Our wall-mounted network gateway runs from a 54.8 V DC bus, and a failed supply must not take a site down. We need a redundant hot-swap power supply module: two sit in each gateway, and either carries the load while the other is changed.

1. Volume: 20,000 a year.
2. Input 100 to 240 V AC, 50/60 Hz. Output 54.8 V, 10 A continuous. A failed module must not load the bus.
3. Bay: 80.8 mm wide and 39.8 mm high inside, with 1 mm steel walls. Lengths run forward from the module plug's mating face when home. The bay's front edge is at 240 mm.
4. Latch slot in the bay's right wall: 197.2 to 207.2 mm, 3 mm high, centred 3.2 mm above the floor.
5. Key on the left wall: 10 to 17.5 mm, 8.3 to 12.7 mm above the floor, 2 mm proud. A module put in upside down must not reach home.
6. Host socket: seven power blades and 12 signal pins, centred 11 mm above the floor. Earth makes first. The output is switched off before power contacts part.
7. Front, with the latch worked: within 96 x 48 mm, and within 280 mm of the mating face. Latched, nothing stands out from the front face.
8. Mass: 1.1 kg at most.
9. Release and removal with one bare hand, without tools. Release force: 20 N at most.
10. The grip takes a 150 N pull anywhere across its width.
11. A module that has not latched shows it at the front. A status light shows there too.
12. Full load in 35 °C air, which enters at the front and leaves at the rear no more than 25 K warmer.
13. No rattle in the bay.
14. Safety to IEC 62368-1. Plastics beside mains parts to flame class V-0.

---

**What the bay and the hand decide**

The bay leaves room for a body of 80 x 39 mm, with 0.8 mm of play in each direction. The bay's own latch slot is the only thing that holds the module. The grip must therefore work a latch, carry 150 N at either end, and leave a flat front.

At 100 V the losses are about 55 W, so the input current is (550 + 55) / 100 = 6 A. Without a fan, the sides of a 187 mm case offer 2 x (80 + 39) x 187 = 44,500 mm². At 10 W/m²K they would run 124 K above the room. The module needs forced air.

**The front plate is the handle**

A fixed loop stands out from the face, which the brief forbids. A fixed plate with a separate thumb slide stays flat, but the thumb must hold the slide in while the same hand pulls.

I let the whole plate rock instead. It turns 5.5 degrees on an upright pin 8 mm behind its face. Its left end comes out by 66.7 x sin 5.5° = 6.4 mm, so the 8.7 mm gap behind it opens to 15 mm for the fingers. Pulling left of the pivot holds the latch open.

A finger on the plate's back reaches 39 mm behind the pivot and draws a steel pawl in by 39 x sin 5.5° = 3.7 mm. The pawl stands 2.6 mm out of the body, so it ends 1.1 mm inside. Because the pivot is close behind the face, the plate moves only 0.6 mm sideways.

**Where the pivot goes**

A pivot in the middle would give the thumb a lever of 43.7 mm. It would also carry the pawl's spring pocket 23 mm to the left, across the fan's opening, which spans x = -28.5 to 4.5 mm. With the pivot 23 mm right of centre, the pocket starts at x = 5 mm, just beside that opening. The price is a thumb lever of only 20.7 mm.

**One spring shuts, another warns**

The return spring pushes the pawl out with 3.5 N, and the pawl's heel pushes the plate shut. A weaker spring of 1.5 N tries to tip the plate open. Their moments are 3.5 x 39 = 137 and 1.5 x 31 = 47 N mm, so a latched plate stays shut. While the bay's wall holds the pawl in, the finger is free and the plate's left end stands 3 to 4.4 mm out.

The thumb sets the return spring's wire. At 0.7 mm the spring would push with 12 N when drawn in, and a thumb 5 mm in from the plate's right edge would need (12 x 39 - 0.8 x 31) / 15.7 = 28 N. The brief allows 20 N. Wire of 0.6 mm in 8.6 working coils gives 70,000 x 0.6⁴ / (8 x 5.9³ x 8.6) = 0.64 N/mm. That is 3.5 N latched, at 5.5 mm of squeeze, and 6 N drawn in, at 9.2 mm.

The light sits in the fixed frame and shines into a clear pipe in the plate. No wire crosses to the moving part.

**Plastic at the latch, steel round the power**

Folding the latch end from sheet too would need separate guides, a spring pocket and pin brackets. A moulded housing, 43 mm long, includes the guides and the pocket. A moulded frame carries both pins and snaps in with four barbs. Both are flame-retardant polycarbonate.

The housing's four screws run on past their bosses and stand 0.5 mm behind the barbs' arms. The barbs overlap their slots by 1 mm, so they cannot bend out.

Behind the housing, a 1 mm galvanised steel chassis and a 0.8 mm cover form the case. The chassis walls step in behind the cover's flanges, and the screws are countersunk, so the sides slide freely. A notch 8 x 5 mm in the left wall takes the bay's key.

A foam U on the cover, 1 mm high, fills the play under the bay's roof. Polyester pads on its leading ends help it slide.

**Air and heat**

The case is 37.2 mm high inside. A 40 mm fan does not fit; a 36 mm one does. A steel bulkhead with 21 round holes of 5 mm carries it.

Straight behind the fan stands the primary heat sink, 29.8 x 48 x 30 mm, with upright fins between two walls. It takes the bridge, boost diode and three MOSFETs: 10 + 2.5 + 3 x 3.5 = 23 W. A smaller sink takes 8 W from the output rectifiers. Air leaves through 39 round vents of 4.4 mm at the rear. Square holes of the same widths would have a quarter more open area, but would measure 6.7 mm across the corners in the grille and 5.8 mm at the rear. Round ones keep within 5 mm in every direction.

**Power and plug**

A boost stage feeds a 400 V link. A resonant half bridge puts half of that on a 20:5:5 transformer. Its leakage of 37 in 190 µH brings the ratio to 4 x √(1 - 37/190) = 3.59, and 200 / 3.59 = 55.7 V before the rectifiers' drop. An ORing switch separates a failed module from the bus. That switch, the capacitors, the fuse and the control circuits are not drawn.

The plug's earth blade reaches 2 mm further than the power blades. The enable pin is 2.5 mm shorter than they are, so it parts first and stops the output. Two screws through the plug's ears lead the mating force into the chassis instead of the solder joints.

A 0.25 mm film lines the floor under the board and the walls beside it. The leads of fan and light run between that film and the right wall.

**How the pieces are made**

- Chassis, cover, bulkhead and pawl come from progressive dies. Each has one thickness; chassis and cover have reliefs where bends end.
- The plate is die-cast aluminium. Lugs, stop arms and finger are one piece with it and taper 1.5 degrees a side. The pivot holes are drilled.
- Housing, frame and light pipe are injection moulded. The housing needs a slide on each side for its slots and the pawl's window.
- The heat sinks are extruded, sawn, drilled and tapped.
- Films, foam, glide pads and label are cut on steel-rule dies. Both springs are coiled from stainless wire.
- The board has four layers of 70 µm copper.
- Fan, plug, semiconductors, wound parts, pins, standoffs and screws are bought.

**Order of assembly**

1. Press the standoffs into the chassis; lay in film and rubber pads.
2. Screw the fan to its bulkhead and set both in.
3. Pin the plate to the frame, with its light and spring. Put pawl and return spring into the housing, then snap in the frame.
4. Screw the housing on from behind, through bulkhead and chassis tabs.
5. Build the board with its sinks and plug, and screw it down.
6. Fit the cover, then foam, label and pads.

**Check against the brief**

1. Volume: the processes suit 20,000 a year.
2. Input, output and bus protection: to be tested.
3. Bay: met; the body is 80 x 39 mm.
4. Latch slot: met in width and height, not yet in length. The pawl reaches 1.8 mm past the bay's inner face even with all the play on its side. In height it has 0.5 mm to spare each way, as long as the foam holds the module on the bay's floor. With the module home, the pawl's catch lies 0.2 mm behind the slot's front edge, but the frame lets the pawl slide 0.4 mm forward, onto that edge. The frame has 0.3 mm of play of its own, so it cannot cure this. The catch must be cut further back, and the tolerances from plug to pawl, which decide how far, must be added up before release.
5. Key: met while the module lies on the bay's floor, with 0.3 mm to spare in height; upside down, the module stops 7.7 mm short.
6. Plug: contacts and height met, with 7 blades and 12 pins centred 4 + 1.6 + 5.45 = 11.05 mm above the floor; contact order met. The output's switch-off during a fast pull is to be tested.
7. Front: met. It needs 88 x 43.3 mm with the plate open, and 259.2 mm of length. Latched, it is flat.
8. Mass: met on an estimate of 970 g; to be weighed.
9. Release: one hand, no tools: met. Force: met by calculation. Drawn in, the springs leave 6 x 39 - 0.8 x 31 = 209 N mm. That is 3 N at the left edge, 10 N at the right edge, and 13 N with the thumb 5 mm further in. Friction adds to each, but would have to add half as much again to reach 20 N. Latched, the return spring holds the plate shut with only 137 against 47 N mm, so the pawl's return against friction must be tested.
10. Pull of 150 N: to be tested. At the plate's end it puts 80 N on a barb, or 14 MPa on 5.7 mm². The weak spot is a chassis tab. Alone it would see 171 N x 5 mm / (28.6 x 1² / 6) = 179 MPa, about the yield of this soft steel; the bulkhead behind it helps, but how much is still to be worked out before release. If it is too little, the tab needs a rib or thicker sheet.
11. Latch warning and light: met.
12. Heat: to be tested. A 25 K rise needs 55 / (1.2 x 1005 x 25) = 1.8 l/s, and the fan gives 6.6 l/s in free air. With square holes the air would warm by an estimated 18 K. The round ones have 0.79 of their open area, so the rise is at most 18 / 0.79 = 23 K. The boost switch is the hottest device, at an estimated 107 °C with square holes and somewhat more with round ones.
13. Rattle: to be tested; foam and pads are 1.2 mm high in a 0.8 mm gap. Sideways, only the foam's friction and the plug restrain the 0.8 mm of play.
14. Safety: to be tested. Housing, frame, films, fan and plug are V-0 grades. The pads under the board touch its mains side, so they are of V-0 silicone rubber, not of a plain one. The vents and the fan grille's holes are round, and none exceeds 5 mm.

One more trade-off: the primary sink's gaps are 24.5 mm deep and 3.4 mm wide, which is hard on the extrusion die.

design.py (build123d, millimetres) builds the pieces and their assembly, and ends with product, the parts list, where each made piece names the folder of its shop programs. Its other words: bodies: what moves as one, the first standing still; joins: how the copies of a body hold; joints: a tree, each at 0 in the pose drawn; stops: copies that meet at the end of a range; followers: pushed along until they touch; springs: their two ends; cables: drawn only; order: each copy with the way it comes from, and how far; show: about six seconds of the product at work; stands: false if it is held, hung or bolted down; mounted: what a wall, door or bench holds; part_of: the larger machine; yearly: how many are made in a year; spec: the ratings, loads, sizes and flows of such a product; tools: tool points with their payload. Part 1 of 2:

FILE: design.py
"""Hot-swap power module: 100-240 V AC in, 54.8 V 10 A out."""
from math import acos, atan2, degrees, dist, radians, sin, tan

from build123d import *


LENGTH, PLATE_W, PLATE_H = 252.8, 87.4, 43.3
CASE_W, CASE_H, CASE_L = 80, 39, 187
CASE_Y = 56  # where the housing meets the steel case
MID_Z = PLATE_H / 2
CASE_Z = MID_Z - CASE_H / 2
SIDES = (1, -1)

# Latch end: y from the plate's face, z from the middle of the module
DRAFT, CAST_DRAFT = 0.5, 1.5
PLATE_T, PLATE_SKIN, PLATE_PARTING = 4.3, 2.3, 0.5
BEVEL_Y, BEVEL_H = 1, 4.5
LIGHT_X, LIGHT_D, PIPE_END = 33, 2, 10.5
PIVOT_X, PIVOT_Y, SWING = 23, 8, 5.5  # close behind the face, so that the plate moves only 0.6 sideways; degrees
STOP_X, STOP_Y = -28, 18  # the stop pin
PIVOT, STOP = (PIVOT_X, PIVOT_Y), (STOP_X, STOP_Y)
STOP_REACH, STOP_ANGLE = dist(PIVOT, STOP), degrees(atan2(STOP_Y - PIVOT_Y, STOP_X - PIVOT_X))
PIN_D, PIN_L, STOP_SLOT_W, EAR_R, EAR_ROOT = 3, 35, 3.3, 3.2, 16
PIN_SEATS = {PIVOT: 3.4, STOP: 3.2}  # the ears pass an ISO 8750 pin as sold, 3.15 to 3.35 across
LUG_Z, LUG_T, LUG_R, LUG_ROOT = 12.9, 4.4, 4.5, 20  # lugs on the plate's back
FINGER_Y, FINGER_R = 47, 1.5  # the tip that works the pawl
HOUSING_Y, WALL, RIB, PLAY, ROOM = 13, 2, 1.4, 0.15, 0.3
BACK_Y = CASE_Y - WALL
INNER_X, INNER_Z = CASE_W / 2 - WALL, CASE_H / 2 - WALL
SLOT_Y, SLOT_L, SLOT_H, SLOT_Z = 37.2, 2.8, 6, 8
BOSS_X, BOSS_Z, BOSS_D, BOSS_L, PILOT_D = 34, 8, 5.8, 11.5, 2.5  # the screws run on behind the barbs and lock them
LEAD_X, LEAD_Z, LEAD_HOLE, BUSH_D, BUSH_L, BUSH_HOLE = 24, 6, 7.8, 10, 3, 10.4  # lines the bulkhead's hole and passes the LED's plug
FRAME_Y, FRAME_L, FRAME_T, FRAME_STOP_Z, LED_SEAT = 14, 11, 2.5, 13.7, 3
ARM_W, BARB, CATCH_Y = 8.5, 1.2, SLOT_Y + ROOM
FRAME_X, FRAME_Z = (v + (BACK_Y - FRAME_Y) * tan(radians(DRAFT)) - PLAY for v in (INNER_X, INNER_Z))
PAWL_T, PAWL_OUT, NOSE_W, NOSE_FLAT, RAMP = 2, 2.6, 8, 1, 2.8  # a ramp of 22 degrees, which starts inside the wall
PAWL_W, PAWL_H, PAWL_R, PAWL_ROOM, PEG_D, PEG_H = 10, 10.8, 1, 4.9, 4, 1
PAWL_X, PAWL_Y, PAWL_Z = PIVOT_X - FINGER_R - 0.05 - PAWL_T, BACK_Y - 0.2, -INNER_Z + 0.2  # its heel
PAWL_L, SHOULDER_L = CASE_W / 2 + PAWL_OUT - PAWL_X, INNER_X - 0.5 - PAWL_X
PAWL_TRAVEL = (FINGER_Y - PIVOT_Y) * sin(radians(SWING))
SPRING_D, SPRING_WIRE, SPRING_L, SPRING_FREE = 6.5, 0.6, 13, 18.5  # 8.6 working coils: 3.5 N latched, 6 N drawn in
SPRING_X, SPRING_Y, SPRING_Z = PAWL_X - SPRING_L, PAWL_Y - 4, PAWL_Z + 7.2
FLAG_D, FLAG_WIRE, FLAG_FREE, FLAG_X, FLAG_Z, FLAG_SEAT = 7, 0.5, 18, -8, -9.5, 2.5  # tips the plate out until the pawl has latched
FLAG_L = FRAME_Y - PLATE_SKIN

# Steel case: y from its front edge, z from its underside
SHEET, COVER_T, BEND_R, RELIEF, PUNCH_R = 1, 0.8, 1, 1, 0.5
FLANGE_Y, FLANGE_H, FLANGE_R = 6.5, 9.5, 1
JOGGLE_Z, JOGGLE_ANGLE, WALL_TOP = 28.4, 25, 37.1  # the wall steps in behind the cover's flange
RELIEF_Z = 27  # the relief slit runs on past the step's lower bend
SCREW_YS, SCREW_Z = (19, 103, 179), 33.5
HEAD_D, HEAD_H, SINK_HOLE, COLLAR_H, CLEAR_M3 = 5.3, 0.6, 4.2, 0.9, 3.4  # M3 screws, ISO 261
NOTCH_L, NOTCH_H = 2.5, 2
KEY_L, KEY_ZS = 8, (8, 13)  # a notch in the left wall takes the bay's key; upside down the module stops short
TAB_X, TAB_Z0, TAB_Z1 = 29.5, 3, 31.6  # tabs that carry the housing
REAR_W, REAR_Z = 75, 18.5  # the cover's rear wall
VENT, VENT_PITCH, VENT_Z, VENT_GRID = 4.4, 5.6, 27.8, (13, 3)
LABEL_W, LABEL_L, LABEL_R, LABEL_Y, LABEL_T = 51, 92, 1.5, 119.5, 0.1
RECESS_W, RECESS_L, RECESS_R, RECESS = LABEL_W + 2, LABEL_L + 2, 2, 0.4
WINDOW_W, WINDOW_L, WINDOW_Y = 13, 19, 31
SURROUND_W, SURROUND_L, SURROUND_Y, SURROUND_BAR, SURROUND_H, GLIDE_L, GLIDE_T, DIE_R = 38, 30, 2, 5, 1, 6, 0.2, 0.4
FILM_T, FILM_Y, FILM_END, FILM_H, FILM_W, FILM_HOLE = 0.25, 5.5, 185, 29.5, 74.3, 4.6
FILM_STEP_Y, FILM_STEP_H = 161, 9  # the right wall steps down to let the leads in
ROOF_FILM, ROOF_FILM_Y, FILM_R = (75.5, 171, FILM_T), 97.5, 2
WINDOW_FILM = (WINDOW_W + 12, WINDOW_L + 12, RECESS)  # shuts the window
FAN, FAN_L, FAN_HOLES, FAN_X = 36, 28, 29.5, -12  # 36 mm fan
BULKHEAD_W, BULKHEAD_H, BULKHEAD_T, BULKHEAD_R, GRILLE, GRILLE_PITCH = 76, 36.6, 1.5, 1, 5, 6.5
FAN_Y = SHEET + BULKHEAD_T

# Board and power parts, in the case's x and y
BOARD_T, BOARD_Z, BOARD_X, LEAD_D, LEAD_OUT, LEAD_DRILL, BRIDGE_LEAD, BRIDGE_DRILL = 1.6, 4, 36.5, 1, 1.4, 1.2, 1.4, 1.6
BOARD_TOP = BOARD_Z + BOARD_T
BOARD_OUTLINE = [(6.6, 6), (BOARD_X, 6), (BOARD_X, 185.5), (-BOARD_X, 185.5), (-BOARD_X, 31.5), (6.6, 31.5)]
PLUG_W, PLUG_H, PLUG_DROP, PLUG_Y, PLUG_NECK, PLUG_EAR = 74, 12.6, 1.7, 178, 58, 3  # blind-mate power and signal plug
MOUNT_X = 32.5
BOARD_MOUNTS = [(MOUNT_X, 10), (-MOUNT_X, 36.5), (-MOUNT_X, 168)]  # the last one bonds earth
PLUG_MOUNTS = [(s * MOUNT_X, PLUG_Y) for s in SIDES]  # screws through the plug's ears lead the mating force into the chassis
MOUNTS = BOARD_MOUNTS + PLUG_MOUNTS
STANDOFF_D, WASHER_T, PADS = 4.2, 0.4, [(-7, 87.5), (28, 60), (5.5, 132.5)]  # rubber pads carry the middle of the board
SPINE, FIN_T, FIN_R, DEVICE_Z = 4, 1.2, 0.5, 17
RAIL_W, RAIL_H, FOOT = 7, 2.5, 5.5  # each sink stands on a rail, clear of its devices' pads
PRIMARY_AT, PRIMARY_L, PRIMARY_H, PRIMARY_FINS, PRIMARY_GAP = (-1.5, 66), 48, 30, 4, 3.4  # across the fan's outlet, 11.5 behind it
PRIMARY_W = 2 * SPINE + PRIMARY_FINS * (FIN_T + PRIMARY_GAP) + PRIMARY_GAP
OUTPUT_AT, OUTPUT_L, OUTPUT_W, OUTPUT_FINS, OUTPUT_GAP = (15, 132.5), 34, 16, 5, 3.6
PRIMARY_RAIL, OUTPUT_RAIL = -PRIMARY_W / 2, -9.5
PRIMARY_FEET, OUTPUT_FEET = [(PRIMARY_RAIL, y) for y in (-20, 18)], [(OUTPUT_RAIL, y) for y in (-12, 12)]
BOOST_DIODE_Y, MOSFET_YS, BRIDGE_Y, THERMOSTAT_Y, RECTIFIER_YS = -18, (-6.5, 5, 16.5), 13, -15, (-7, 7)  # along their sinks
TAB_T, BRIDGE_T = 2.6, 3.5
TO220_PINS = [(2.6, -2.54), (6.4, 0), (2.6, 2.54)]  # the middle leg is set forward for creepage
DIODE_PINS = [TO220_PINS[0], TO220_PINS[2]]
BRIDGE_PINS = [(2.2, 5.08 * (i - 1.5)) for i in range(4)]
BOOST_AT, BOOST_PINS = (21, 63), [(7, 8), (-7, -8)]
FILTER_AT, FILTER_PINS = (-20, 133.8), [(6, 4.5), (6, -4.5), (-6, 4.5), (-6, -4.5)]
TRANSFORMER_AT = (20.3, 98.5)
TRANSFORMER_PINS = [(-7.5, -14.5), (7.5, -14.5), (-7.5, 14.5), (-2.5, 14.5), (2.5, 14.5), (7.5, 14.5)]
BLADE_XS = (-26, -18.5, -11, 8, 14, 20, 26)  # earth, neutral, live, 2 x return, 2 x 54.8 V
BLADE_TAILS, SIGNAL_PITCH = (-2.54, 0, 2.54), 2.54
SIGNAL_PINS = [(SIGNAL_PITCH * i, SIGNAL_PITCH * (j - 1.5)) for i in (-1, 0, 1) for j in range(4)]
PLUG_PINS = [(x, y) for x in BLADE_XS for y in BLADE_TAILS] + SIGNAL_PINS
FAN_HEADER, LED_HEADER, HEADER_PITCH, HEADER_H = (27.6, 166.7), (33.2, 166.7), 2, 6
WIRE_D, LED_PITCH, LED_LEG = 1.4, 2.5, 4  # leads with 0.4 of insulation for 105 C
DUCT_X, DUCT_Y, DUCT_Z = (FILM_W / 2 + CASE_W / 2 - SHEET) / 2, 4.3, 15.6  # they pass the mains side between wall and insulator

# Centre lines of the folded pieces
WALL_X, ROOF_Z, JOGGLE_RUN = (CASE_W - SHEET) / 2, CASE_H - COVER_T / 2, COVER_T / tan(radians(JOGGLE_ANGLE))
WALL_LINE = [(0, SHEET / 2), (WALL_X, SHEET / 2), (WALL_X, JOGGLE_Z - JOGGLE_RUN / 2),
             (WALL_X - COVER_T, JOGGLE_Z + JOGGLE_RUN / 2), (WALL_X - COVER_T, WALL_TOP)]
TAB_LINE = [(WALL_X, NOTCH_L), (WALL_X, SHEET / 2), (TAB_X, SHEET / 2)]
FLANGE_LINE = [(0, ROOF_Z), ((CASE_W - COVER_T) / 2, ROOF_Z), ((CASE_W - COVER_T) / 2, CASE_H - FLANGE_H)]
REAR_LINE = [(CASE_L - NOTCH_L, ROOF_Z), (CASE_L - COVER_T / 2, ROOF_Z), (CASE_L - COVER_T / 2, REAR_Z)]
FILM_LINE = [(0, FILM_T / 2), ((FILM_W - FILM_T) / 2, FILM_T / 2), ((FILM_W - FILM_T) / 2, FILM_H)]
PAWL_LINE = [(PAWL_L, PAWL_T / 2), (PAWL_T / 2, PAWL_T / 2), (PAWL_T / 2, PAWL_H)]

LOW, HIGH = (Align.CENTER, Align.CENTER, Align.MIN), (Align.CENTER, Align.CENTER, Align.MAX)
BOSSES = [(i * BOSS_X, j * BOSS_Z) for i in SIDES for j in SIDES]
FAN_SCREWS = [(i * FAN_HOLES / 2, j * FAN_HOLES / 2) for i in SIDES for j in SIDES]
GRILLE_HOLES = [(FAN_X + i * GRILLE_PITCH, j * GRILLE_PITCH) for i in range(-2, 3) for j in range(-2, 3) if abs(i * j) < 4]
SURROUND_HALF = [(SURROUND_W / 2, 0), (SURROUND_W / 2, SURROUND_L), (SURROUND_W / 2 - SURROUND_BAR, SURROUND_L), (SURROUND_W / 2 - SURROUND_BAR, SURROUND_BAR)]
SURROUND_OUTLINE = SURROUND_HALF + [(-x, y) for x, y in SURROUND_HALF[::-1]]
PRIMARY, OUTPUT = Pos(*PRIMARY_AT), Pos(*OUTPUT_AT)
PRIMARY_SEATS = {  # reference on the board: its seat on the sink, with +x out of the face
    "D2": Pos(0, BOOST_DIODE_Y),
    **{f"Q{i}": Pos(0, y) for i, y in enumerate(MOSFET_YS, 1)},
    **{ref: Pos(-PRIMARY_W, y) * Rot(0, 0, 180) for ref, y in (("D1", BRIDGE_Y), ("SW1", THERMOSTAT_Y))},
}
OUTPUT_SEATS = {f"D{i}": Pos(0, y) for i, y in enumerate(RECTIFIER_YS, 3)}
LEADED = {  # reference on the board: place, leads and drill
    "D1": (PRIMARY * PRIMARY_SEATS["D1"], BRIDGE_PINS, BRIDGE_DRILL),
    **{ref: (PRIMARY * PRIMARY_SEATS[ref], DIODE_PINS, LEAD_DRILL) for ref in ("D2", "SW1")},
    **{ref: (PRIMARY * PRIMARY_SEATS[ref], TO220_PINS, LEAD_DRILL) for ref in ("Q1", "Q2", "Q3")},
    **{ref: (OUTPUT * seat, TO220_PINS, LEAD_DRILL) for ref, seat in OUTPUT_SEATS.items()},
    "L1": (Pos(*FILTER_AT), FILTER_PINS, LEAD_DRILL),
    "L2": (Pos(*BOOST_AT), BOOST_PINS, LEAD_DRILL),
    "T1": (Pos(*TRANSFORMER_AT), TRANSFORMER_PINS, LEAD_DRILL),
    "J1": (Pos(0, PLUG_Y), PLUG_PINS, LEAD_DRILL),
}
FEET = [(x + dx, y + dy) for (x, y), feet in ((PRIMARY_AT, PRIMARY_FEET), (OUTPUT_AT, OUTPUT_FEET)) for dx, dy in feet]


def across(y):
    """The x-z plane at y, facing the front."""
    return Plane.XZ.offset(-y)


def block(xs, ys, zs, mode=Mode.ADD):
    """A box between two values on each axis."""
    with Locations(Vector(*(sum(v) / 2 for v in (xs, ys, zs)))):
        return Box(*(abs(b - a) for a, b in (xs, ys, zs)), mode=mode)


def drafted(xs, ys, zs, radius=0, draft=DRAFT, mode=Mode.ADD):
    """A box that has its full size at ys[0] and tapers toward ys[1]."""
    normal = (0, 1 if ys[1] > ys[0] else -1, 0)
    with BuildSketch(Plane((sum(xs) / 2, ys[0], sum(zs) / 2), (1, 0, 0), normal)) as root:
        Rectangle(abs(xs[1] - xs[0]), abs(zs[1] - zs[0]))
        if radius:
            fillet(root.vertices(), radius)
    return extrude(root.sketch, abs(ys[1] - ys[0]), taper=draft, mode=mode)


def span(middle, size):
    return middle - size / 2, middle + size / 2


def folded(plane, points, thickness, length, radius=BEND_R):
    """Sheet bent along a centre line, extruded from its plane."""
    with BuildSketch(plane) as section:
        with BuildLine():
            FilletPolyline(*points, radius=radius + thickness / 2)
        trace(line_width=thickness)
    return extrude(section.sketch, length, dir=plane.z_dir)


def lug(z, root, tip, radius, y=PLATE_SKIN - 0.2, thickness=LUG_T, draft=CAST_DRAFT):
    """A flat lug that tapers from a span of x at y to a round tip."""
    way = 1 if tip[1] > y else -1
    with BuildPart() as part:
        with BuildSketch(Plane.XY.offset(z)):
            with BuildLine():
                ends = []
                for x, side in zip(root, SIDES):
                    ray = Vector(x, y) - Vector(*tip)
                    ends.append(Vector(*tip) + ray.normalized().rotate(Axis.Z, -side * way * degrees(acos(radius / ray.length))) * radius)
                Polyline(ends[0], (root[0], y), (root[1], y), ends[1])
                ThreePointArc(ends[1], (tip[0], tip[1] + way * radius), ends[0])
            make_face()
        extrude(amount=thickness, both=True)
        drafted(span(0, PLATE_W), (y, tip[1] + way * (radius + 1)), span(z, thickness), draft=draft, mode=Mode.INTERSECT)
    return part.part


def stop_slot(z):
    """The curved slot whose ends meet the stop pin when the plate is shut and when it is open."""
    short = degrees((STOP_SLOT_W - PIN_D) / 2 / STOP_REACH)
    with BuildPart() as slot:
        with BuildSketch(Plane.XY.offset(z - LUG_T / 2)):
            with BuildLine(mode=Mode.PRIVATE) as path:
                CenterArc(PIVOT, STOP_REACH, STOP_ANGLE - SWING + short, SWING - 2 * short)
            SlotArc(path.edge(), STOP_SLOT_W)
        extrude(amount=LUG_T)
    return slot.part


def make_front_plate(drilled=True):
    """The handle: it rocks on the pivot pin, and its finger draws the pawl in."""
    with BuildPart() as plate:
        for y in (0, PLATE_T):
            drafted(span(0, PLATE_W), (PLATE_PARTING, y), span(0, PLATE_H), 0.6, draft=2)
        fillet(plate.faces().sort_by(Axis.Y)[0].edges(), 0.4)
        with BuildSketch(Plane.YZ):
            with BuildLine():
                edge, slope = PLATE_H / 2, BEVEL_H / (PLATE_T - BEVEL_Y)
                bevel = FilletPolyline((0, edge + slope * BEVEL_Y), (PLATE_T, edge - BEVEL_H), (PLATE_T, 0), radius=6)
                Polyline((PLATE_T, 0), (2 * PLATE_T, 0), (2 * PLATE_T, PLATE_H), (0, edge + slope * BEVEL_Y))
            make_face()
            mirror(about=Plane.XZ)
        extrude(amount=PLATE_W, both=True, mode=Mode.SUBTRACT)
        drafted(span(0, PLATE_W - 6), (PLATE_T, PLATE_SKIN), span(0, 28), 2, draft=7, mode=Mode.SUBTRACT)
        with BuildSketch(across(PLATE_SKIN)):
            with Locations((LIGHT_X, 0)):
                Circle(3.5)
            with Locations((FLAG_X, FLAG_Z)):
                Circle(FLAG_D / 2 - FLAG_WIRE - 0.6)
        extrude(amount=PLATE_SKIN - PLATE_T, taper=7)
        slot_end = Vector(*PIVOT) + Vector(STOP_REACH, 0).rotate(Axis.Z, STOP_ANGLE - SWING)
        for s in SIDES:
            add(lug(s * LUG_Z, span(PIVOT_X, LUG_ROOT), PIVOT, LUG_R))
            add(lug(s * LUG_Z, span(STOP_X + 3, LUG_ROOT), (slot_end.X, slot_end.Y), LUG_R))
        add(lug(-LUG_Z, (PIVOT_X - 2.7, PIVOT_X + LUG_ROOT / 2), (PIVOT_X, FINGER_Y), FINGER_R))
        fillet(plate.faces().filter_by(Plane.XZ).filter_by_position(Axis.Y, PLATE_SKIN - 0.01, PLATE_SKIN + 0.01).edges(), 0.6)
        add([stop_slot(s * LUG_Z) for s in SIDES], mode=Mode.SUBTRACT)
        if drilled:
            with Locations(PIVOT):
                Hole(PIN_D / 2)
            with Locations(across(0) * Pos(LIGHT_X, 0)):
                Hole(LIGHT_D / 2)
    return plate.part


def make_light_pipe():
    with BuildPart() as pipe:
        Cone(LIGHT_D / 2 - 0.08, LIGHT_D / 2 - 0.05, PLATE_T, align=HIGH)
        Cone(1.8, 1.6, PIPE_END - PLATE_T, align=LOW)  # gathers the LED's light
    return pipe.part


def housing_windows():
    """The side slots and the pawl's window, each as x, y and z spans."""
    slots = [((s * (INNER_X - 0.2), s * (CASE_W / 2 + 3)), (SLOT_Y, SLOT_Y + SLOT_L), span(j * SLOT_Z, SLOT_H)) for s in SIDES for j in SIDES]
    return slots + [((INNER_X - 1, slots[0][0][1]), (PAWL_Y - NOSE_W - 0.5, BACK_Y), (PAWL_Z - ROOM, PAWL_Z + PAWL_T + ROOM))]

def make_housing():
    with BuildPart() as housing:
        drafted(span(0, CASE_W), (CASE_Y, HOUSING_Y), span(0, CASE_H), 1.2)
        fillet(housing.faces().sort_by(Axis.Y)[0].edges(), 0.5)
        mouth = (BACK_Y - HOUSING_Y) * tan(radians(DRAFT))
        drafted(span(0, 2 * (INNER_X + mouth)), (HOUSING_Y, BACK_Y), span(0, 2 * (INNER_Z + mouth)), 0.8, mode=Mode.SUBTRACT)
        for s in SIDES:  # ribs that stop the latch frame
            for j in SIDES:
                drafted((s * (INNER_X - 2.2), s * (INNER_X + 1)), (BACK_Y, FRAME_Y + FRAME_L), span(j * FRAME_STOP_Z, RIB + 0.4))
        for x, z in BOSSES:
            drafted((x, x + (INNER_X - BOSS_X + 1) * x / BOSS_X), (BACK_Y, CASE_Y - BOSS_L), span(z, RIB))
        with BuildSketch(across(BACK_Y)):
            with Locations(*BOSSES):
                Circle(BOSS_D / 2)
        extrude(amount=BOSS_L - WALL, taper=DRAFT)
        # Spring pocket: its floor stops the pawl, and its roof runs on over the heel and, with a shelf, guides it
        pocket, roof = (BACK_Y, PAWL_Y - NOSE_W), PAWL_Z + PAWL_H + 0.2
        drafted((SPRING_X - RIB, SPRING_X), pocket, (-INNER_Z - 1, roof + RIB))
        drafted((SPRING_X - RIB, PAWL_X - PAWL_ROOM), pocket, span(SPRING_Z - SPRING_D / 2 - ROOM - RIB / 2, RIB))
        drafted((SPRING_X - RIB, PAWL_X + PAWL_T + 1), pocket, (roof, roof + RIB))
        drafted((INNER_X - 8, INNER_X + 1), pocket, span(PAWL_Z + PAWL_T + ROOM + RIB / 2, RIB))
        with BuildSketch(across(CASE_Y)):
            with Locations((FAN_X, 0)):
                RectangleRounded(FAN - 3, FAN - 4, 3)
        extrude(amount=WALL, mode=Mode.SUBTRACT)
        for y, d, length, mode in ((CASE_Y, BUSH_D, -BUSH_L, Mode.ADD), (CASE_Y + BUSH_L, LEAD_HOLE, BUSH_L + WALL, Mode.SUBTRACT)):
            with BuildSketch(across(y)):
                with Locations((LEAD_X, LEAD_Z)):
                    Circle(d / 2)
            extrude(amount=length, taper=2 * DRAFT, mode=mode)
        with BuildSketch(across(CASE_Y - BOSS_L)):
            with Locations(*BOSSES):
                Circle(PILOT_D / 2)
        extrude(amount=-BOSS_L, taper=DRAFT, mode=Mode.SUBTRACT)
        for window in housing_windows():
            block(*window, mode=Mode.SUBTRACT)
    return housing.part

def make_latch_frame():
    """Carries both pins and the LED, snaps into the housing, and shuts in pawl and spring."""
    ring, tip_y = (FRAME_Y, FRAME_Y + FRAME_L), SLOT_Y + SLOT_L - 0.1
    lean = tan(radians(DRAFT))
    with BuildPart() as frame:
        drafted(span(0, 2 * FRAME_X), ring, span(0, 2 * FRAME_Z), 4)
        drafted(span(0, 2 * (FRAME_X - FRAME_T + FRAME_L * lean)), ring[::-1], span(0, 2 * (FRAME_Z - FRAME_T + FRAME_L * lean)), 2, mode=Mode.SUBTRACT)
        for s in SIDES:
            add(lug(s * (FRAME_Z - FRAME_T / 2), span(PIVOT_X, EAR_ROOT), PIVOT, EAR_R, FRAME_Y, FRAME_T, DRAFT))
            for j in SIDES:
                drafted((s * (FRAME_X - FRAME_T), s * FRAME_X), (FRAME_Y, tip_y), span(j * SLOT_Z, ARM_W))
                face = FRAME_X - (CATCH_Y - FRAME_Y) * lean
                with BuildSketch(Plane.XY.offset(j * SLOT_Z)):
                    barb = [(face - 1, CATCH_Y), (face + BARB, CATCH_Y), (face + BARB - 0.02, CATCH_Y + 0.4), (face - 0.2, tip_y), (face - 1, tip_y)]
                    Polygon(*[(s * x, y) for x, y in barb[::s]], align=None)
                extrude(amount=SLOT_H / 2 - ROOM, both=True)
        drafted((SPRING_X, FRAME_X - 4.5), (FRAME_Y, PAWL_Y - PAWL_W - 0.4), (-FRAME_Z, FRAME_T - FRAME_Z))
        drafted(span(SPRING_X + 4, 2), (FRAME_Y, PAWL_Y - PAWL_W + 1.8), (1 - FRAME_Z, SPRING_Z + 2))
        drafted((LIGHT_X - 3.5, FRAME_X - 1), (FRAME_Y, FRAME_Y + LED_SEAT), span(0, 7), 1)
        with Locations(across(FRAME_Y) * Pos(LIGHT_X, 0)):
            Hole(3.2 / 2, LED_SEAT)
        seat = FLAG_D / 2 + ROOM  # a cup for the flag spring, on a tab
        drafted(span(FLAG_X, 2 * (seat + WALL)), (FRAME_Y, FRAME_Y + FRAME_T), (0.2 - FRAME_Z, FLAG_Z + seat + WALL), 1)
        for radius, taper, mode in ((seat + RIB, 2, Mode.ADD), (seat, -2, Mode.SUBTRACT)):
            with BuildSketch(across(FRAME_Y)):
                with Locations((FLAG_X, FLAG_Z)):
                    Circle(radius)
            extrude(amount=FLAG_SEAT, taper=taper, mode=mode)
        for at, diameter in PIN_SEATS.items():
            with Locations(at):
                Hole(diameter / 2)
    return frame.part


def make_pawl():
    """Origin at the heel's rear edge. The nose has a square catch in front and a ramp behind."""
    with BuildPart() as pawl:
        folded(Plane.XZ, PAWL_LINE, PAWL_T, PAWL_W, PAWL_R)
        with BuildSketch():
            Polygon(*[p[:2] for p in pawl_outline(-1)], align=None)
        extrude(amount=PAWL_H, mode=Mode.INTERSECT)
        for x, mode in ((0, Mode.ADD), (PAWL_T, Mode.SUBTRACT)):  # half-sheared peg for the spring
            with Locations(Plane.YZ.offset(x) * Pos(SPRING_Y - PAWL_Y, SPRING_Z - PAWL_Z)):
                Cylinder(PEG_D / 2, PEG_H, align=HIGH, mode=mode)
    return pawl.part


def pawl_outline(heel):
    return [(heel, 0), (heel, -PAWL_W), (SHOULDER_L, -PAWL_W), (SHOULDER_L, -NOSE_W), (PAWL_L, -NOSE_W), (PAWL_L, NOSE_FLAT - NOSE_W), (PAWL_L - RAMP, 0)]


def make_spring(diameter, wire, length):
    with BuildPart() as spring:
        Cylinder(diameter / 2, length, align=LOW)
        Hole(diameter / 2 - wire)
    return spring.part


def make_chassis():
    x = WALL_X
    with BuildPart() as chassis:
        folded(across(CASE_L), WALL_LINE, SHEET, CASE_L)
        block((x - 3, x + 1), (0, FLANGE_Y), (RELIEF_Z, CASE_H), Mode.SUBTRACT)
        block(span(x, SHEET), (0, FLANGE_Y - RELIEF), (RELIEF_Z, CASE_H - COVER_T))
        block((x - SHEET / 2 - BEND_R, x + 1), (0, NOTCH_L), (0, TAB_Z1 + RELIEF), Mode.SUBTRACT)
        folded(Plane.XY.offset(TAB_Z0), TAB_LINE, SHEET, TAB_Z1 - TAB_Z0)
        with Locations(*[across(0) * Pos(BOSS_X, CASE_H / 2 + j * BOSS_Z) for j in SIDES]):
            Hole(CLEAR_M3 / 2, SHEET)
        with Locations(*[Plane.YZ.offset(CASE_W / 2 - COVER_T) * Pos(y, SCREW_Z) for y in SCREW_YS]):
            Cylinder((3 + SHEET) / 2, SHEET + COLLAR_H, align=HIGH)  # drawn collars, tapped M3
            Hole(3 / 2, SHEET + COLLAR_H)
        mirror(about=Plane.YZ)
        block(span(-x, 2 * SHEET), (CASE_L - KEY_L, CASE_L), KEY_ZS, Mode.SUBTRACT)
        with Locations(*MOUNTS):
            Hole(STANDOFF_D / 2, SHEET)
    return chassis.part


def make_cover():
    with BuildPart() as cover:
        folded(across(CASE_L), FLANGE_LINE, COVER_T, CASE_L - FLANGE_Y)
        block((0, CASE_W / 2), (0, FLANGE_Y - RELIEF), span(ROOF_Z, COVER_T))
        block((0, REAR_W / 2), (0, FLANGE_Y), span(ROOF_Z, COVER_T))
        block((0, CASE_W / 2), (CASE_L - NOTCH_L, CASE_L), (CASE_H - NOTCH_H, CASE_H), Mode.SUBTRACT)
        fillet(cover.edges().filter_by(Axis.X).group_by(Axis.Y)[-1], FLANGE_R)
        folded(Plane.YZ, REAR_LINE, COVER_T, REAR_W / 2)
        with Locations(*[Plane.YZ.offset(CASE_W / 2) * Pos(y, SCREW_Z) for y in SCREW_YS]):
            CounterSinkHole(SINK_HOLE / 2, HEAD_D / 2, COVER_T, 90)
        mirror(about=Plane.YZ)
        for z, mode in ((CASE_H - COVER_T, Mode.ADD), (CASE_H, Mode.SUBTRACT)):  # the label's recess
            with BuildSketch(Plane.XY.offset(z)):
                with Locations((0, LABEL_Y)):
                    RectangleRounded(RECESS_W + 2 * RECESS, RECESS_L + 2 * RECESS, RECESS_R + RECESS)
            extrude(amount=-RECESS, taper=45, mode=mode)
        with BuildSketch(Plane.XY.offset(CASE_H)):
            with Locations((FAN_X, WINDOW_Y)):
                RectangleRounded(WINDOW_W, WINDOW_L, PUNCH_R)
        extrude(amount=-COVER_T, mode=Mode.SUBTRACT)
        with BuildSketch(across(CASE_L)):
            with Locations((0, VENT_Z)), GridLocations(VENT_PITCH, VENT_PITCH, *VENT_GRID):
                Circle(VENT / 2)
        extrude(amount=COVER_T, mode=Mode.SUBTRACT)
    return cover.part


def make_bulkhead():
    # Grille and fan mount, drawn flat with +z to the front
    with BuildPart() as bulkhead:
        with BuildSketch():
            RectangleRounded(BULKHEAD_W, BULKHEAD_H, BULKHEAD_R)
            with Locations(*GRILLE_HOLES):
                Circle(GRILLE / 2, mode=Mode.SUBTRACT)
            with Locations(*BOSSES):
                Circle(CLEAR_M3 / 2, mode=Mode.SUBTRACT)
            with Locations((LEAD_X, LEAD_Z)):
                Circle(BUSH_HOLE / 2, mode=Mode.SUBTRACT)
        extrude(amount=BULKHEAD_T)
        with Locations((FAN_X, 0, BULKHEAD_T)), Locations(*FAN_SCREWS):
            CounterSinkHole(CLEAR_M3 / 2, HEAD_D / 2, BULKHEAD_T, 90)
    return bulkhead.part


def make_fan_surround():
    """The soft foam U on the cover, faced with a slick skin, which takes up the play under the bay's roof."""
    with BuildPart() as surround:
        with BuildSketch() as outline:
            Polygon(*SURROUND_OUTLINE, align=None)
            fillet(outline.vertices(), DIE_R)
        extrude(amount=SURROUND_H)
    return surround.part


def make_insulator():
    # Lines the floor and both walls
    with BuildPart() as film:
        folded(across(FILM_END), FILM_LINE, FILM_T, FILM_END - FILM_Y)
        mirror(about=Plane.YZ)
        block((0, FILM_W), (FILM_STEP_Y, FILM_END), (FILM_STEP_H, FILM_H), Mode.SUBTRACT)
        with Locations(*MOUNTS):
            Hole(FILM_HOLE / 2)
    return film.part


def make_film(width, length, thickness, radius=FILM_R):
    with BuildPart() as film:
        with BuildSketch():
            RectangleRounded(width, length, radius)
        extrude(amount=thickness)
    return film.part


def heat_sink(corners, length, feet, seats):
    # A length of extrusion, tapped for its feet and its devices
    with BuildPart() as sink:
        with BuildSketch(Plane.XZ) as section:
            Polygon(*corners, align=None)
            fillet(section.vertices(), FIN_R)
        extrude(amount=length / 2, both=True)
        with Locations(*feet):
            Cylinder(3 / 2, FOOT + 1, align=LOW, mode=Mode.SUBTRACT)
        with Locations(*[seat * Pos(0, 0, DEVICE_Z) * Rot(0, 90, 0) for seat in seats.values()]):
            Hole(3 / 2, SPINE + 1)
    return sink.part


def underside(width, rail):
    left, right = span(rail, RAIL_W)
    return [(-width, RAIL_H), (left, RAIL_H), (left, 0), (right, 0), (right, RAIL_H), (0, RAIL_H)]


def primary_section():
    """Upright fins between two walls that carry the devices."""
    corners = [*underside(PRIMARY_W, PRIMARY_RAIL), (0, PRIMARY_H)]
    for i in range(PRIMARY_FINS + 1):
        x = -SPINE - i * (PRIMARY_GAP + FIN_T)
        corners += [(x, PRIMARY_H), (x, FOOT), (x - PRIMARY_GAP, FOOT), (x - PRIMARY_GAP, PRIMARY_H)]
    return [*corners, (-PRIMARY_W, PRIMARY_H)]


def output_section():
    """Level fins on one wall that carries the devices."""
    corners = [*underside(OUTPUT_W, OUTPUT_RAIL), (0, FOOT + OUTPUT_FINS * (OUTPUT_GAP + FIN_T))]
    for i in reversed(range(OUTPUT_FINS)):
        z = FOOT + i * (OUTPUT_GAP + FIN_T)
        corners += [(-OUTPUT_W, z + OUTPUT_GAP + FIN_T), (-OUTPUT_W, z + OUTPUT_GAP), (-SPINE, z + OUTPUT_GAP), (-SPINE, z)]
    return [*corners, (-OUTPUT_W, FOOT)]


def make_primary_sink():
    return heat_sink(primary_section(), PRIMARY_L, PRIMARY_FEET, PRIMARY_SEATS)


def make_output_sink():
    return heat_sink(output_section(), OUTPUT_L, OUTPUT_FEET, OUTPUT_SEATS)


def make_board():
    with BuildPart() as board:
        with BuildSketch() as outline:
            Polygon(*BOARD_OUTLINE, align=None)
            fillet(outline.vertices(), 1)
            with Locations(*MOUNTS, *FEET):
                Circle(3.2 / 2, mode=Mode.SUBTRACT)
            for place, pins, drill in LEADED.values():
                with Locations(*[place * Pos(*pin) for pin in pins]):
                    Circle(drill / 2, mode=Mode.SUBTRACT)
        extrude(amount=BOARD_T)
    return board.part


def leads(pins, top, diameter=LEAD_D):
    with Locations(*[(x, y, top) for x, y in pins]):
        Cylinder(diameter / 2, top + BOARD_T + LEAD_OUT, align=HIGH)


def make_to220(pins):
    """TO-220F, fully insulated."""
    with BuildPart() as device:
        block((0, TAB_T), span(0, 10.2), (4.4, DEVICE_Z + 3.3))
        block((0, 4.7), span(0, 10.2), (4.4, DEVICE_Z - 3.4))
        leads(pins, 3.5)
        for x, y in pins:
            block((2, 3.2), span(y, 1.3), (2.6, 4.4))
            block((2, x + 0.6), span(y, 1.3), (2.6, 3.5))
        with Locations(Plane.YZ * Pos(0, DEVICE_Z)):
            Hole(3.2 / 2)
    return device.part


def make_bridge():
    """GBU package."""
    with BuildPart() as bridge:
        block((0, BRIDGE_T), span(0, 22), (2.7, DEVICE_Z + 4.2))
        leads(BRIDGE_PINS, 3, BRIDGE_LEAD)
        with Locations(Plane.YZ * Pos(0, DEVICE_Z)):
            Hole(3.2 / 2)
    return bridge.part


def make_choke(diameter, length, pins):
    """An upright wound toroid on its base."""
    with BuildPart() as choke:
        with BuildSketch(Plane.XZ):
            with Locations((0, diameter / 2 + 0.8)):
                Circle(diameter / 2 - 0.6)
                with PolarLocations(diameter / 2 - 0.8, 36):
                    Circle(0.8)
                Circle(diameter / 7, mode=Mode.SUBTRACT)
        extrude(amount=length / 2, both=True)
        Box(0.7 * diameter, length - 1, 2, align=LOW)
        leads(pins, 1)
    return choke.part


def make_transformer():
    """PQ32/20 core on an upright bobbin."""
    with BuildPart() as transformer:
        with BuildSketch(Plane.XY.offset(3)):
            Rectangle(32, 22)
        extrude(amount=20.5)
        block(span(0, 27.5), span(0, 22), (7.5, 19), Mode.SUBTRACT)
        block(span(0, 24), span(0, 33), (0, 3))
        with Locations((0, 0, 7)):
            Cylinder(13.3, 12.5, align=LOW)
        leads(TRANSFORMER_PINS, 1)
    return transformer.part


def make_connector():
    """Right-angle plug with two screw ears: 7 blades and 12 signal pins in a funnel. Earth is longest, enable shortest."""
    mouth, edge, middle = LENGTH - CASE_Y - PLUG_Y, CASE_L - 1 - PLUG_Y, (PLUG_H - PLUG_DROP) / 2
    with BuildPart() as plug:
        block(span(0, PLUG_W), (edge, mouth), (-PLUG_DROP, PLUG_H))
        for width, height in ((PLUG_NECK, PLUG_H), (2 * BOARD_X, PLUG_EAR)):
            block(span(0, width), (-5.5, edge), (0, height))
        with GridLocations(2 * MOUNT_X, 0, 2, 1):
            Hole(CLEAR_M3 / 2)
        block(span(0, PLUG_W - 4), (edge + 1, mouth), span(middle, PLUG_H + PLUG_DROP - 3.6), Mode.SUBTRACT)
        chamfer(plug.faces().sort_by(Axis.Y)[-1].inner_wires()[0].edges(), 1.2)
        block(span(0, PLUG_W), (mouth - 1.2, mouth), span(8, 1.5), Mode.SUBTRACT)
        for x in BLADE_XS:
            block(span(x, 1.6), (edge, mouth - (1.5 if x == BLADE_XS[0] else 3.5)), span(middle, 7))
        for i, (x, z) in enumerate(SIGNAL_PINS):
            block(span(x, 0.64), (edge, mouth - (6 if i == 8 else 4.5)), span(middle + z, 0.64))
        leads(PLUG_PINS, 1)
    return plug.part


def make_fan_frame():
    """Axis along z, inlet at z = 0."""
    with BuildPart() as frame:
        with BuildSketch():
            RectangleRounded(FAN, FAN, 2.5)
            Circle(FAN / 2 - 1, mode=Mode.SUBTRACT)
            with Locations(*FAN_SCREWS):
                Circle(2.5 / 2, mode=Mode.SUBTRACT)
        extrude(amount=-FAN_L)
        with BuildSketch(Plane.XY.offset(-FAN_L)):
            Circle(9)
            for angle in (45, -45):
                Rectangle(FAN - 1, 1.2, rotation=angle)
        extrude(amount=6)
        with Locations((0, 0, -FAN_L)):
            Cylinder(3, FAN_L - 6, align=LOW)
    return frame.part


def make_fan_rotor():
    with BuildPart() as rotor:
        with BuildSketch(Plane.XY.offset(-2)):
            Circle(9)
        extrude(amount=-19)
        with Locations((0, 0, -11)), PolarLocations(12.2, 5):
            Box(7.4, 0.8, 13, rotation=(35, 0, 0))
        with Locations((0, 0, -5.95)):
            Cylinder(3.04, FAN_L, align=HIGH, mode=Mode.SUBTRACT)
    return rotor.part

def make_flush_screw(length):
    """3 mm screw with an undercut 90 degree head and a cross recess."""
    with BuildPart() as screw:
        Cone(HEAD_D / 2 - HEAD_H, HEAD_D / 2, HEAD_H, align=HIGH)
        Cylinder(3 / 2, length, align=HIGH)
        for angle in (0, 90):
            with BuildSketch(Plane.XZ.rotated((0, 0, angle))):
                Polygon((-1.4, 0), (-0.4, -1.6), (0.4, -1.6), (1.4, 0), align=None)
            extrude(amount=0.3, both=True, mode=Mode.SUBTRACT)
    return screw.part


def make_pan_screw(d, length, head=(5.5, 2.4)):
    """ISO 7045 M3, the tapping screw with the same head, and ISO 7380 with a lower one."""
    with BuildPart() as screw:
        Cylinder(head[0] / 2, head[1], align=LOW)
        fillet(screw.edges().sort_by(Axis.Z)[-1], 1.2)
        Cylinder(d / 2, length, align=HIGH)
    return screw.part


def make_standoff():
    with BuildPart() as standoff:
        Cylinder(STANDOFF_D / 2, BOARD_Z, align=LOW)
        Hole(3 / 2)
    return standoff.part


def make_washer():
    with BuildPart() as washer:
        Cylinder(6 / 2, WASHER_T, align=LOW)
        Hole(3.2 / 2)
    return washer.part


def make_pad():
    with BuildPart() as pad:
        Cone(10 / 2, 8.4 / 2, 3, align=LOW, rotation=(180, 0, 0))
    return pad.part


def make_pin(diameter=PIN_D):
    with BuildPart() as pin:
        Cylinder(diameter / 2, PIN_L, align=LOW)
        chamfer(pin.edges().filter_by(GeomType.CIRCLE), 0.3)
    return pin.part


def make_spring_pin():
    with BuildPart() as pin:
        add(make_pin(PIN_D + 0.05))  # sprung into the lugs' holes
        Hole(PIN_D / 2 - 0.6)
    return pin.part


def make_led():
    with BuildPart() as led:
        Cylinder(3 / 2, 5.1, align=LOW)
        fillet(led.edges().sort_by(Axis.Z)[-1], 1.4)
        Cylinder(3.8 / 2, 1, align=LOW)
        with GridLocations(LED_PITCH, 0, 2, 1):
            Box(0.5, 0.5, LED_LEG, align=HIGH)
    return led.part


if __name__ == "__main__":
    front, case = Pos(0, 0, MID_Z), Pos(0, CASE_Y, CASE_Z)
    board = case * Pos(0, 0, BOARD_TOP)
    to_front, to_rear, to_right = Rot(90, 0, 0), Rot(-90, 0, 0), Rot(0, 90, 0)
    fan = front * Pos(FAN_X, CASE_Y + FAN_Y, 0) * to_front
    at = {ref: board * place for ref, (place, *_) in LEADED.items()}
    to220, standoff, washer, pad = make_to220(TO220_PINS), make_standoff(), make_washer(), make_pad()

    cover_screw, fan_screw = make_flush_screw(3), make_flush_screw(8)
    housing_screw, board_screw, plug_screw = (make_pan_screw(*size) for size in ((2.9, 22), (3, 5), (3, 8)))
    button_screw, two_legs, glide = make_pan_screw(3, 8, (5.7, 1.65)), make_to220(DIODE_PINS), make_film(SURROUND_BAR, GLIDE_L, GLIDE_T, DIE_R)
    assembly = Compound(children=[
        case * make_chassis(),  # Chassis-1
        case * make_cover(),  # Cover-1
        front * make_housing(),  # Housing-1
        front * make_latch_frame(),  # Latch frame-1
        front * make_front_plate(),  # Front plate-1
        front * Pos(LIGHT_X, PLATE_T, 0) * to_rear * make_light_pipe(),  # Light pipe-1
        front * Pos(LIGHT_X, FRAME_Y + LED_SEAT + 1, 0) * to_front * make_led(),  # Status LED-1
        front * Pos(*PIVOT, -PIN_L / 2) * make_spring_pin(),  # Pivot pin-1
        front * Pos(*STOP, -PIN_L / 2) * make_pin(),  # Stop pin-1
        front * Pos(PAWL_X, PAWL_Y, PAWL_Z) * make_pawl(),  # Pawl-1
        front * Pos(SPRING_X, SPRING_Y, SPRING_Z) * to_right * make_spring(SPRING_D, SPRING_WIRE, SPRING_L),  # Return spring-1
        front * Pos(FLAG_X, PLATE_SKIN, FLAG_Z) * to_rear * make_spring(FLAG_D, FLAG_WIRE, FLAG_L),  # Flag spring-1
        front * Pos(0, CASE_Y + FAN_Y, 0) * to_front * make_bulkhead(),  # Fan bulkhead-1
        fan * make_fan_frame(),  # Fan-1
        fan * make_fan_rotor(),  # Fan rotor-1
        case * Pos(FAN_X, SURROUND_Y, CASE_H) * make_fan_surround(),  # Fan surround-1
        case * Pos(0, LABEL_Y, CASE_H - RECESS) * make_film(LABEL_W, LABEL_L, LABEL_T, LABEL_R),  # Label-1
        case * Pos(0, 0, SHEET) * make_insulator(),  # Insulator-1
        case * Pos(0, ROOF_FILM_Y, CASE_H - COVER_T - RECESS - FILM_T) * make_film(*ROOF_FILM),  # Cover film-1
        case * Pos(FAN_X, WINDOW_Y, CASE_H - COVER_T - RECESS) * make_film(*WINDOW_FILM),  # Window film-1
        case * Pos(0, 0, BOARD_Z) * make_board(),  # Main board-1
        board * PRIMARY * make_primary_sink(),  # Primary heat sink-1
        board * OUTPUT * make_output_sink(),  # Output heat sink-1
        at["D1"] * make_bridge(),  # Bridge rectifier-1
        at["D2"] * two_legs,  # Boost diode-1
        at["SW1"] * two_legs,  # Thermostat-1
        at["L1"] * make_choke(22, 13, FILTER_PINS),  # Filter choke-1
        at["L2"] * make_choke(30, 22, BOOST_PINS),  # Boost choke-1
        at["T1"] * make_transformer(),  # Transformer-1
        at["J1"] * make_connector(),  # Connector-1
        *[at[ref] * to220 for ref in ("Q1", "Q2", "Q3")],  # MOSFET
        *[at[ref] * to220 for ref in ("D3", "D4")],  # Output rectifier
        *[at[ref] * Pos(BRIDGE_T if ref == "D1" else TAB_T, 0, DEVICE_Z) * to_right * button_screw for ref in (*PRIMARY_SEATS, *OUTPUT_SEATS)],  # Device screw
        *[case * Pos(x, y, BOARD_Z) * Rot(180, 0, 0) * button_screw for x, y in FEET],  # Sink screw
        *[case * Pos(FAN_X + s * (SURROUND_W - SURROUND_BAR) / 2, SURROUND_Y + SURROUND_L - GLIDE_L / 2, CASE_H + SURROUND_H) * glide for s in SIDES],  # Glide pad
        *[case * Pos(x, y) * standoff for x, y in MOUNTS],  # Standoff
        *[case * Pos(x, y, SHEET + FILM_T) * Rot(180, 0, 0) * pad for x, y in PADS],  # Board pad
        *[board * Pos(x, y) * washer for x, y in BOARD_MOUNTS],  # Lock washer
        *[board * Pos(x, y, WASHER_T) * board_screw for x, y in BOARD_MOUNTS],  # Board screw
        *[board * Pos(x, y, PLUG_EAR) * plug_screw for x, y in PLUG_MOUNTS],  # Plug screw
        *[fan * Pos(x, y, BULKHEAD_T) * fan_screw for x, y in FAN_SCREWS],  # Fan screw
        *[front * Pos(x, CASE_Y + FAN_Y, z) * to_rear * housing_screw for x, z in BOSSES],  # Housing screw
        *[case * Pos(s * CASE_W / 2, y, SCREW_Z) * Rot(0, s * 90, 0) * cover_screw for s in SIDES for y in SCREW_YS],  # Cover screw
    ])


def copies(name, first, last):
    return [f"{name}-{i}" for i in range(first, last + 1)]


def made(folder, material, finish, **more):
    return {"folder": folder, "material": material, "finish": finish, **more}


def bought(name, material, finish, grams, **more):
    return {"bought": name, "material": material, "finish": finish, "grams": grams, **more}


def shank(pitch, length):
    return [{"male": True, "d": 3, "pitch": pitch, "from": [0, 0, -HEAD_H], "to": [0, 0, -length]}]


def put(names, way=None, travel=None, **more):
    return {"put": names if isinstance(names, list) else [names], **({"from": way, "travel": travel} if way else {}), **more}


def wire(colour, start, tier, header, shift):
    # A lead runs along the bulkhead, rearward behind the insulator's wall, and down into a pin of its header
    z = DUCT_Z + tier * (WIRE_D + PLAY)
    way = [*start, *[((x, DUCT_Y, z), RIGHT) for x in (BOSS_X, DUCT_X - 2)], *[((DUCT_X, y, z), REAR) for y in (FILM_Y + 1, CASE_L / 2, FILM_STEP_Y)],
           ((header[0], header[1] + shift * HEADER_PITCH, BOARD_TOP + HEADER_H), DOWN)]
    return {"d": WIRE_D, "finish": f"{colour} plastic", "through": [["case", [x, y + CASE_Y, z + CASE_Z], heading] for (x, y, z), heading in way]}


def fan_lead(tier, colour):
    return wire(colour, [((FAN_X + FAN / 2, DUCT_Y, DUCT_Z + tier * (WIRE_D + PLAY)), RIGHT)], tier, FAN_HEADER, tier - 1.5)


def led_lead(tier, colour):
    shift = tier - 4.5
    leg = (LIGHT_X + shift * LED_PITCH, FRAME_Y + LED_SEAT + 1 + LED_LEG - CASE_Y, CASE_H / 2)
    bush = [(LEAD_X, y, CASE_H / 2 + LEAD_Z + shift * (WIRE_D + PLAY)) for y in (-BOSS_L, SHEET)]
    return wire(colour, [(point, REAR) for point in (leg, *bush)], tier, LED_HEADER, shift)


UP, DOWN, FRONT, REAR, LEFT, RIGHT = [0, 0, 1], [0, 0, -1], [0, -1, 0], [0, 1, 0], [-1, 0, 0], [1, 0, 0]
STEEL, GREY = "galvanised steel DX51D", "#808083 paint"
FAN_NAME = "fan 36 x 28 12 V 4 W 14 CFM 280 Pa, locked-rotor signal, speed set by an outside thermistor"
RIGHT_DEVICES, LEFT_DEVICES = ["Boost diode-1", *copies("MOSFET", 1, 3)], ["Bridge rectifier-1", "Thermostat-1"]
OUTPUT_DEVICES = copies("Output rectifier", 1, 2)
WOUND = ["Filter choke-1", "Boost choke-1", "Transformer-1"]

product = {
    "name": "Hot-swap 550 W power supply module",
    "yearly": 20000,
    "part_of": "network gateway",
    "stands": False,
    "mounted": ["Chassis-1"],  # it slides in the host's bay, where only the pawl keeps it
    "pieces": {
        "Chassis": made("chassis", STEEL, "zinc steel"),
        "Cover": made("cover", STEEL, "zinc steel"),
        "Fan bulkhead": made("fan_bulkhead", STEEL, "zinc steel"),
        "Housing": made("housing", "PC V0", "white plastic"),
        "Latch frame": made("latch_frame", "PC V0", "white plastic"),
        "Front plate": made("front_plate", "aluminium A380", GREY),
        "Light pipe": made("light_pipe", "PC", "clear"),
        "Pawl": made("pawl", "steel DC01", "zinc steel"),
        "Return spring": made("return_spring", "stainless steel 304", "stainless steel"),
        "Flag spring": made("flag_spring", "stainless steel 304", "stainless steel"),
        "Fan surround": made("fan_surround", "foam", "black rubber"),
        "Glide pad": made("glide_pad", "PET", "black plastic"),
        "Label": made("label", "PET", "white plastic"),
        "Insulator": made("insulator", "PC V0", "black plastic"),
        "Cover film": made("cover_film", "PC V0", "black plastic"),
        "Window film": made("window_film", "PC V0", "black plastic"),
        "Main board": made("main_board", "FR4", "green"),
        "Primary heat sink": made("primary_heat_sink", "aluminium 6063-T6", "aluminium"),
        "Output heat sink": made("output_heat_sink", "aluminium 6063-T6", "aluminium"),
        "Fan": bought(FAN_NAME, "PBT-GF30 V0", "black plastic", 28),
        "Fan rotor": bought(FAN_NAME, "PBT-GF30 V0", "black plastic", 14),
        # All devices are bedded on the sinks in thermal compound
        # Losses at full load on 100 V. Of the three MOSFETs the boost switch takes 7 W; their mean is named
        "Bridge rectifier": bought("bridge rectifier GBU 25 A 600 V, loss 10 W", "epoxy", "black plastic", 4),
        "Boost diode": bought("SiC diode TO-220F 650 V 8 A, loss 2.5 W", "epoxy", "black plastic", 2),
        "MOSFET": bought("MOSFET TO-220F 600 V 99 mOhm, loss 3.5 W", "epoxy", "black plastic", 2),
        "Output rectifier": bought("dual Schottky diode TO-220F 200 V 20 A, loss 4 W", "epoxy", "black plastic", 2),
        "Thermostat": bought("bimetal thermostat TO-220, closes at 100 C", "PPS-GF40", "black plastic", 2),
        "Filter choke": bought("common-mode choke 2 x 2 mH 7 A, loss 2 W", "ferrite", "copper", 20),
        "Boost choke": bought("boost choke 600 uH, 7 A rms, 13 A peak, loss 6 W", "ferrite", "copper", 70),
        "Transformer": bought("LLC transformer PQ32/20 20:5:5, 190 uH, leakage 37 uH, core taped, loss 6 W", "ferrite", "#d9b430 plastic", 70),
        "Connector": bought("blind-mate plug JYP-M1207D-RT03R, 7 power and 12 signal contacts, screw ears", "PBT-GF30 V0", "#454547 plastic", 22),
        "Status LED": {"bought": "LED 3", "finish": "#4a9be8 plastic"},
        "Pivot pin": bought(f"coiled spring pin ISO 8750 {PIN_D} x {PIN_L}", "spring steel", "zinc steel", 1.2),
        "Stop pin": {"bought": f"ISO2338 {PIN_D}x{PIN_L}"},
        "Standoff": {"bought": f"STANDOFF M3x{BOARD_Z}"},
        "Board pad": {"bought": "FOOT 10x3"},  # of silicone rubber, flame class V-0
        "Lock washer": bought("toothed lock washer DIN 6797 A 3.2", "steel", "zinc steel", 0.06),
        "Board screw": {"bought": "ISO7045 M3x5"},
        # Plug, sink, device and cover screws carry a thread-locking patch
        "Plug screw": {"bought": "ISO7045 M3x8"},
        "Sink screw": {"bought": "ISO7380 M3x8"},
        "Device screw": {"bought": "ISO7380 M3x8"},
        "Housing screw": {"bought": "TAPPING 2.9x22"},
        "Cover screw": bought("undercut countersunk screw M3 x 3, cross recess", "steel", "nickel", 0.2, threads=shank(0.5, 3)),
        "Fan screw": bought("undercut countersunk thread-forming screw 3 x 8, cross recess", "steel", "nickel", 0.4, threads=shank(-1.1, 8)),
    },
    "bodies": {"case": ["Chassis-1"], "handle": ["Front plate-1", "Light pipe-1", "Pivot pin-1"], "pawl": ["Pawl-1"], "rotor": ["Fan rotor-1"]},
    "joins": [
        *[[name, "Chassis-1", "press"] for name in copies("Standoff", 1, 5)],
        *[[name, "Main board-1", "solder"] for name in [*RIGHT_DEVICES, *LEFT_DEVICES, *OUTPUT_DEVICES, *WOUND, "Connector-1"]],
        *[[name, "Main board-1", "glue"] for name in WOUND],
        *[[name, "Cover-1", "glue"] for name in ("Fan surround-1", "Label-1", "Cover film-1", "Window film-1")],
        *[[name, "Fan surround-1", "glue"] for name in copies("Glide pad", 1, 2)],
        ["Insulator-1", "Chassis-1", "glue"],
        *[[name, "Insulator-1", "glue"] for name in copies("Board pad", 1, 3)],
        ["Latch frame-1", "Housing-1", "snap"],
        ["Pivot pin-1", "Front plate-1", "press"],
        ["Light pipe-1", "Front plate-1", "glue"],
        ["Status LED-1", "Latch frame-1", "glue"],
    ],
    "joints": [
        {"name": "release", "type": "hinge", "on": "case", "moves": "handle", "at": [*PIVOT, MID_Z], "axis": UP, "range": [0, SWING]},
        {"name": "pawl", "type": "slide", "on": "case", "moves": "pawl", "at": [CASE_W / 2, PAWL_Y, MID_Z + PAWL_Z], "axis": LEFT, "range": [0, PAWL_TRAVEL]},
        {"name": "fan", "type": "hinge", "on": "case", "moves": "rotor", "at": [FAN_X, CASE_Y + FAN_L / 2, MID_Z], "axis": REAR},
    ],
    "stops": [{"joint": "release", "at": angle, "between": ["Front plate-1", "Stop pin-1"]} for angle in (0, SWING)],
    "followers": [{"joint": "pawl", "between": ["Pawl-1", "Front plate-1"], "toward": -1}],
    "springs": [
        {"copy": "Return spring-1", "from": ["case", [SPRING_X, SPRING_Y, MID_Z + SPRING_Z]], "to": ["pawl", [PAWL_X, SPRING_Y, MID_Z + SPRING_Z]]},
        {"copy": "Flag spring-1", "from": ["handle", [FLAG_X, PLATE_SKIN, MID_Z + FLAG_Z]], "to": ["case", [FLAG_X, FRAME_Y, MID_Z + FLAG_Z]]},
    ],
    # The leads end in plugs on the board's headers, and the fan's are part of the fan
    "cables": [*[fan_lead(*lead) for lead in enumerate(("red", "black", "green", "yellow"))], led_lead(4, "red"), led_lead(5, "black")],
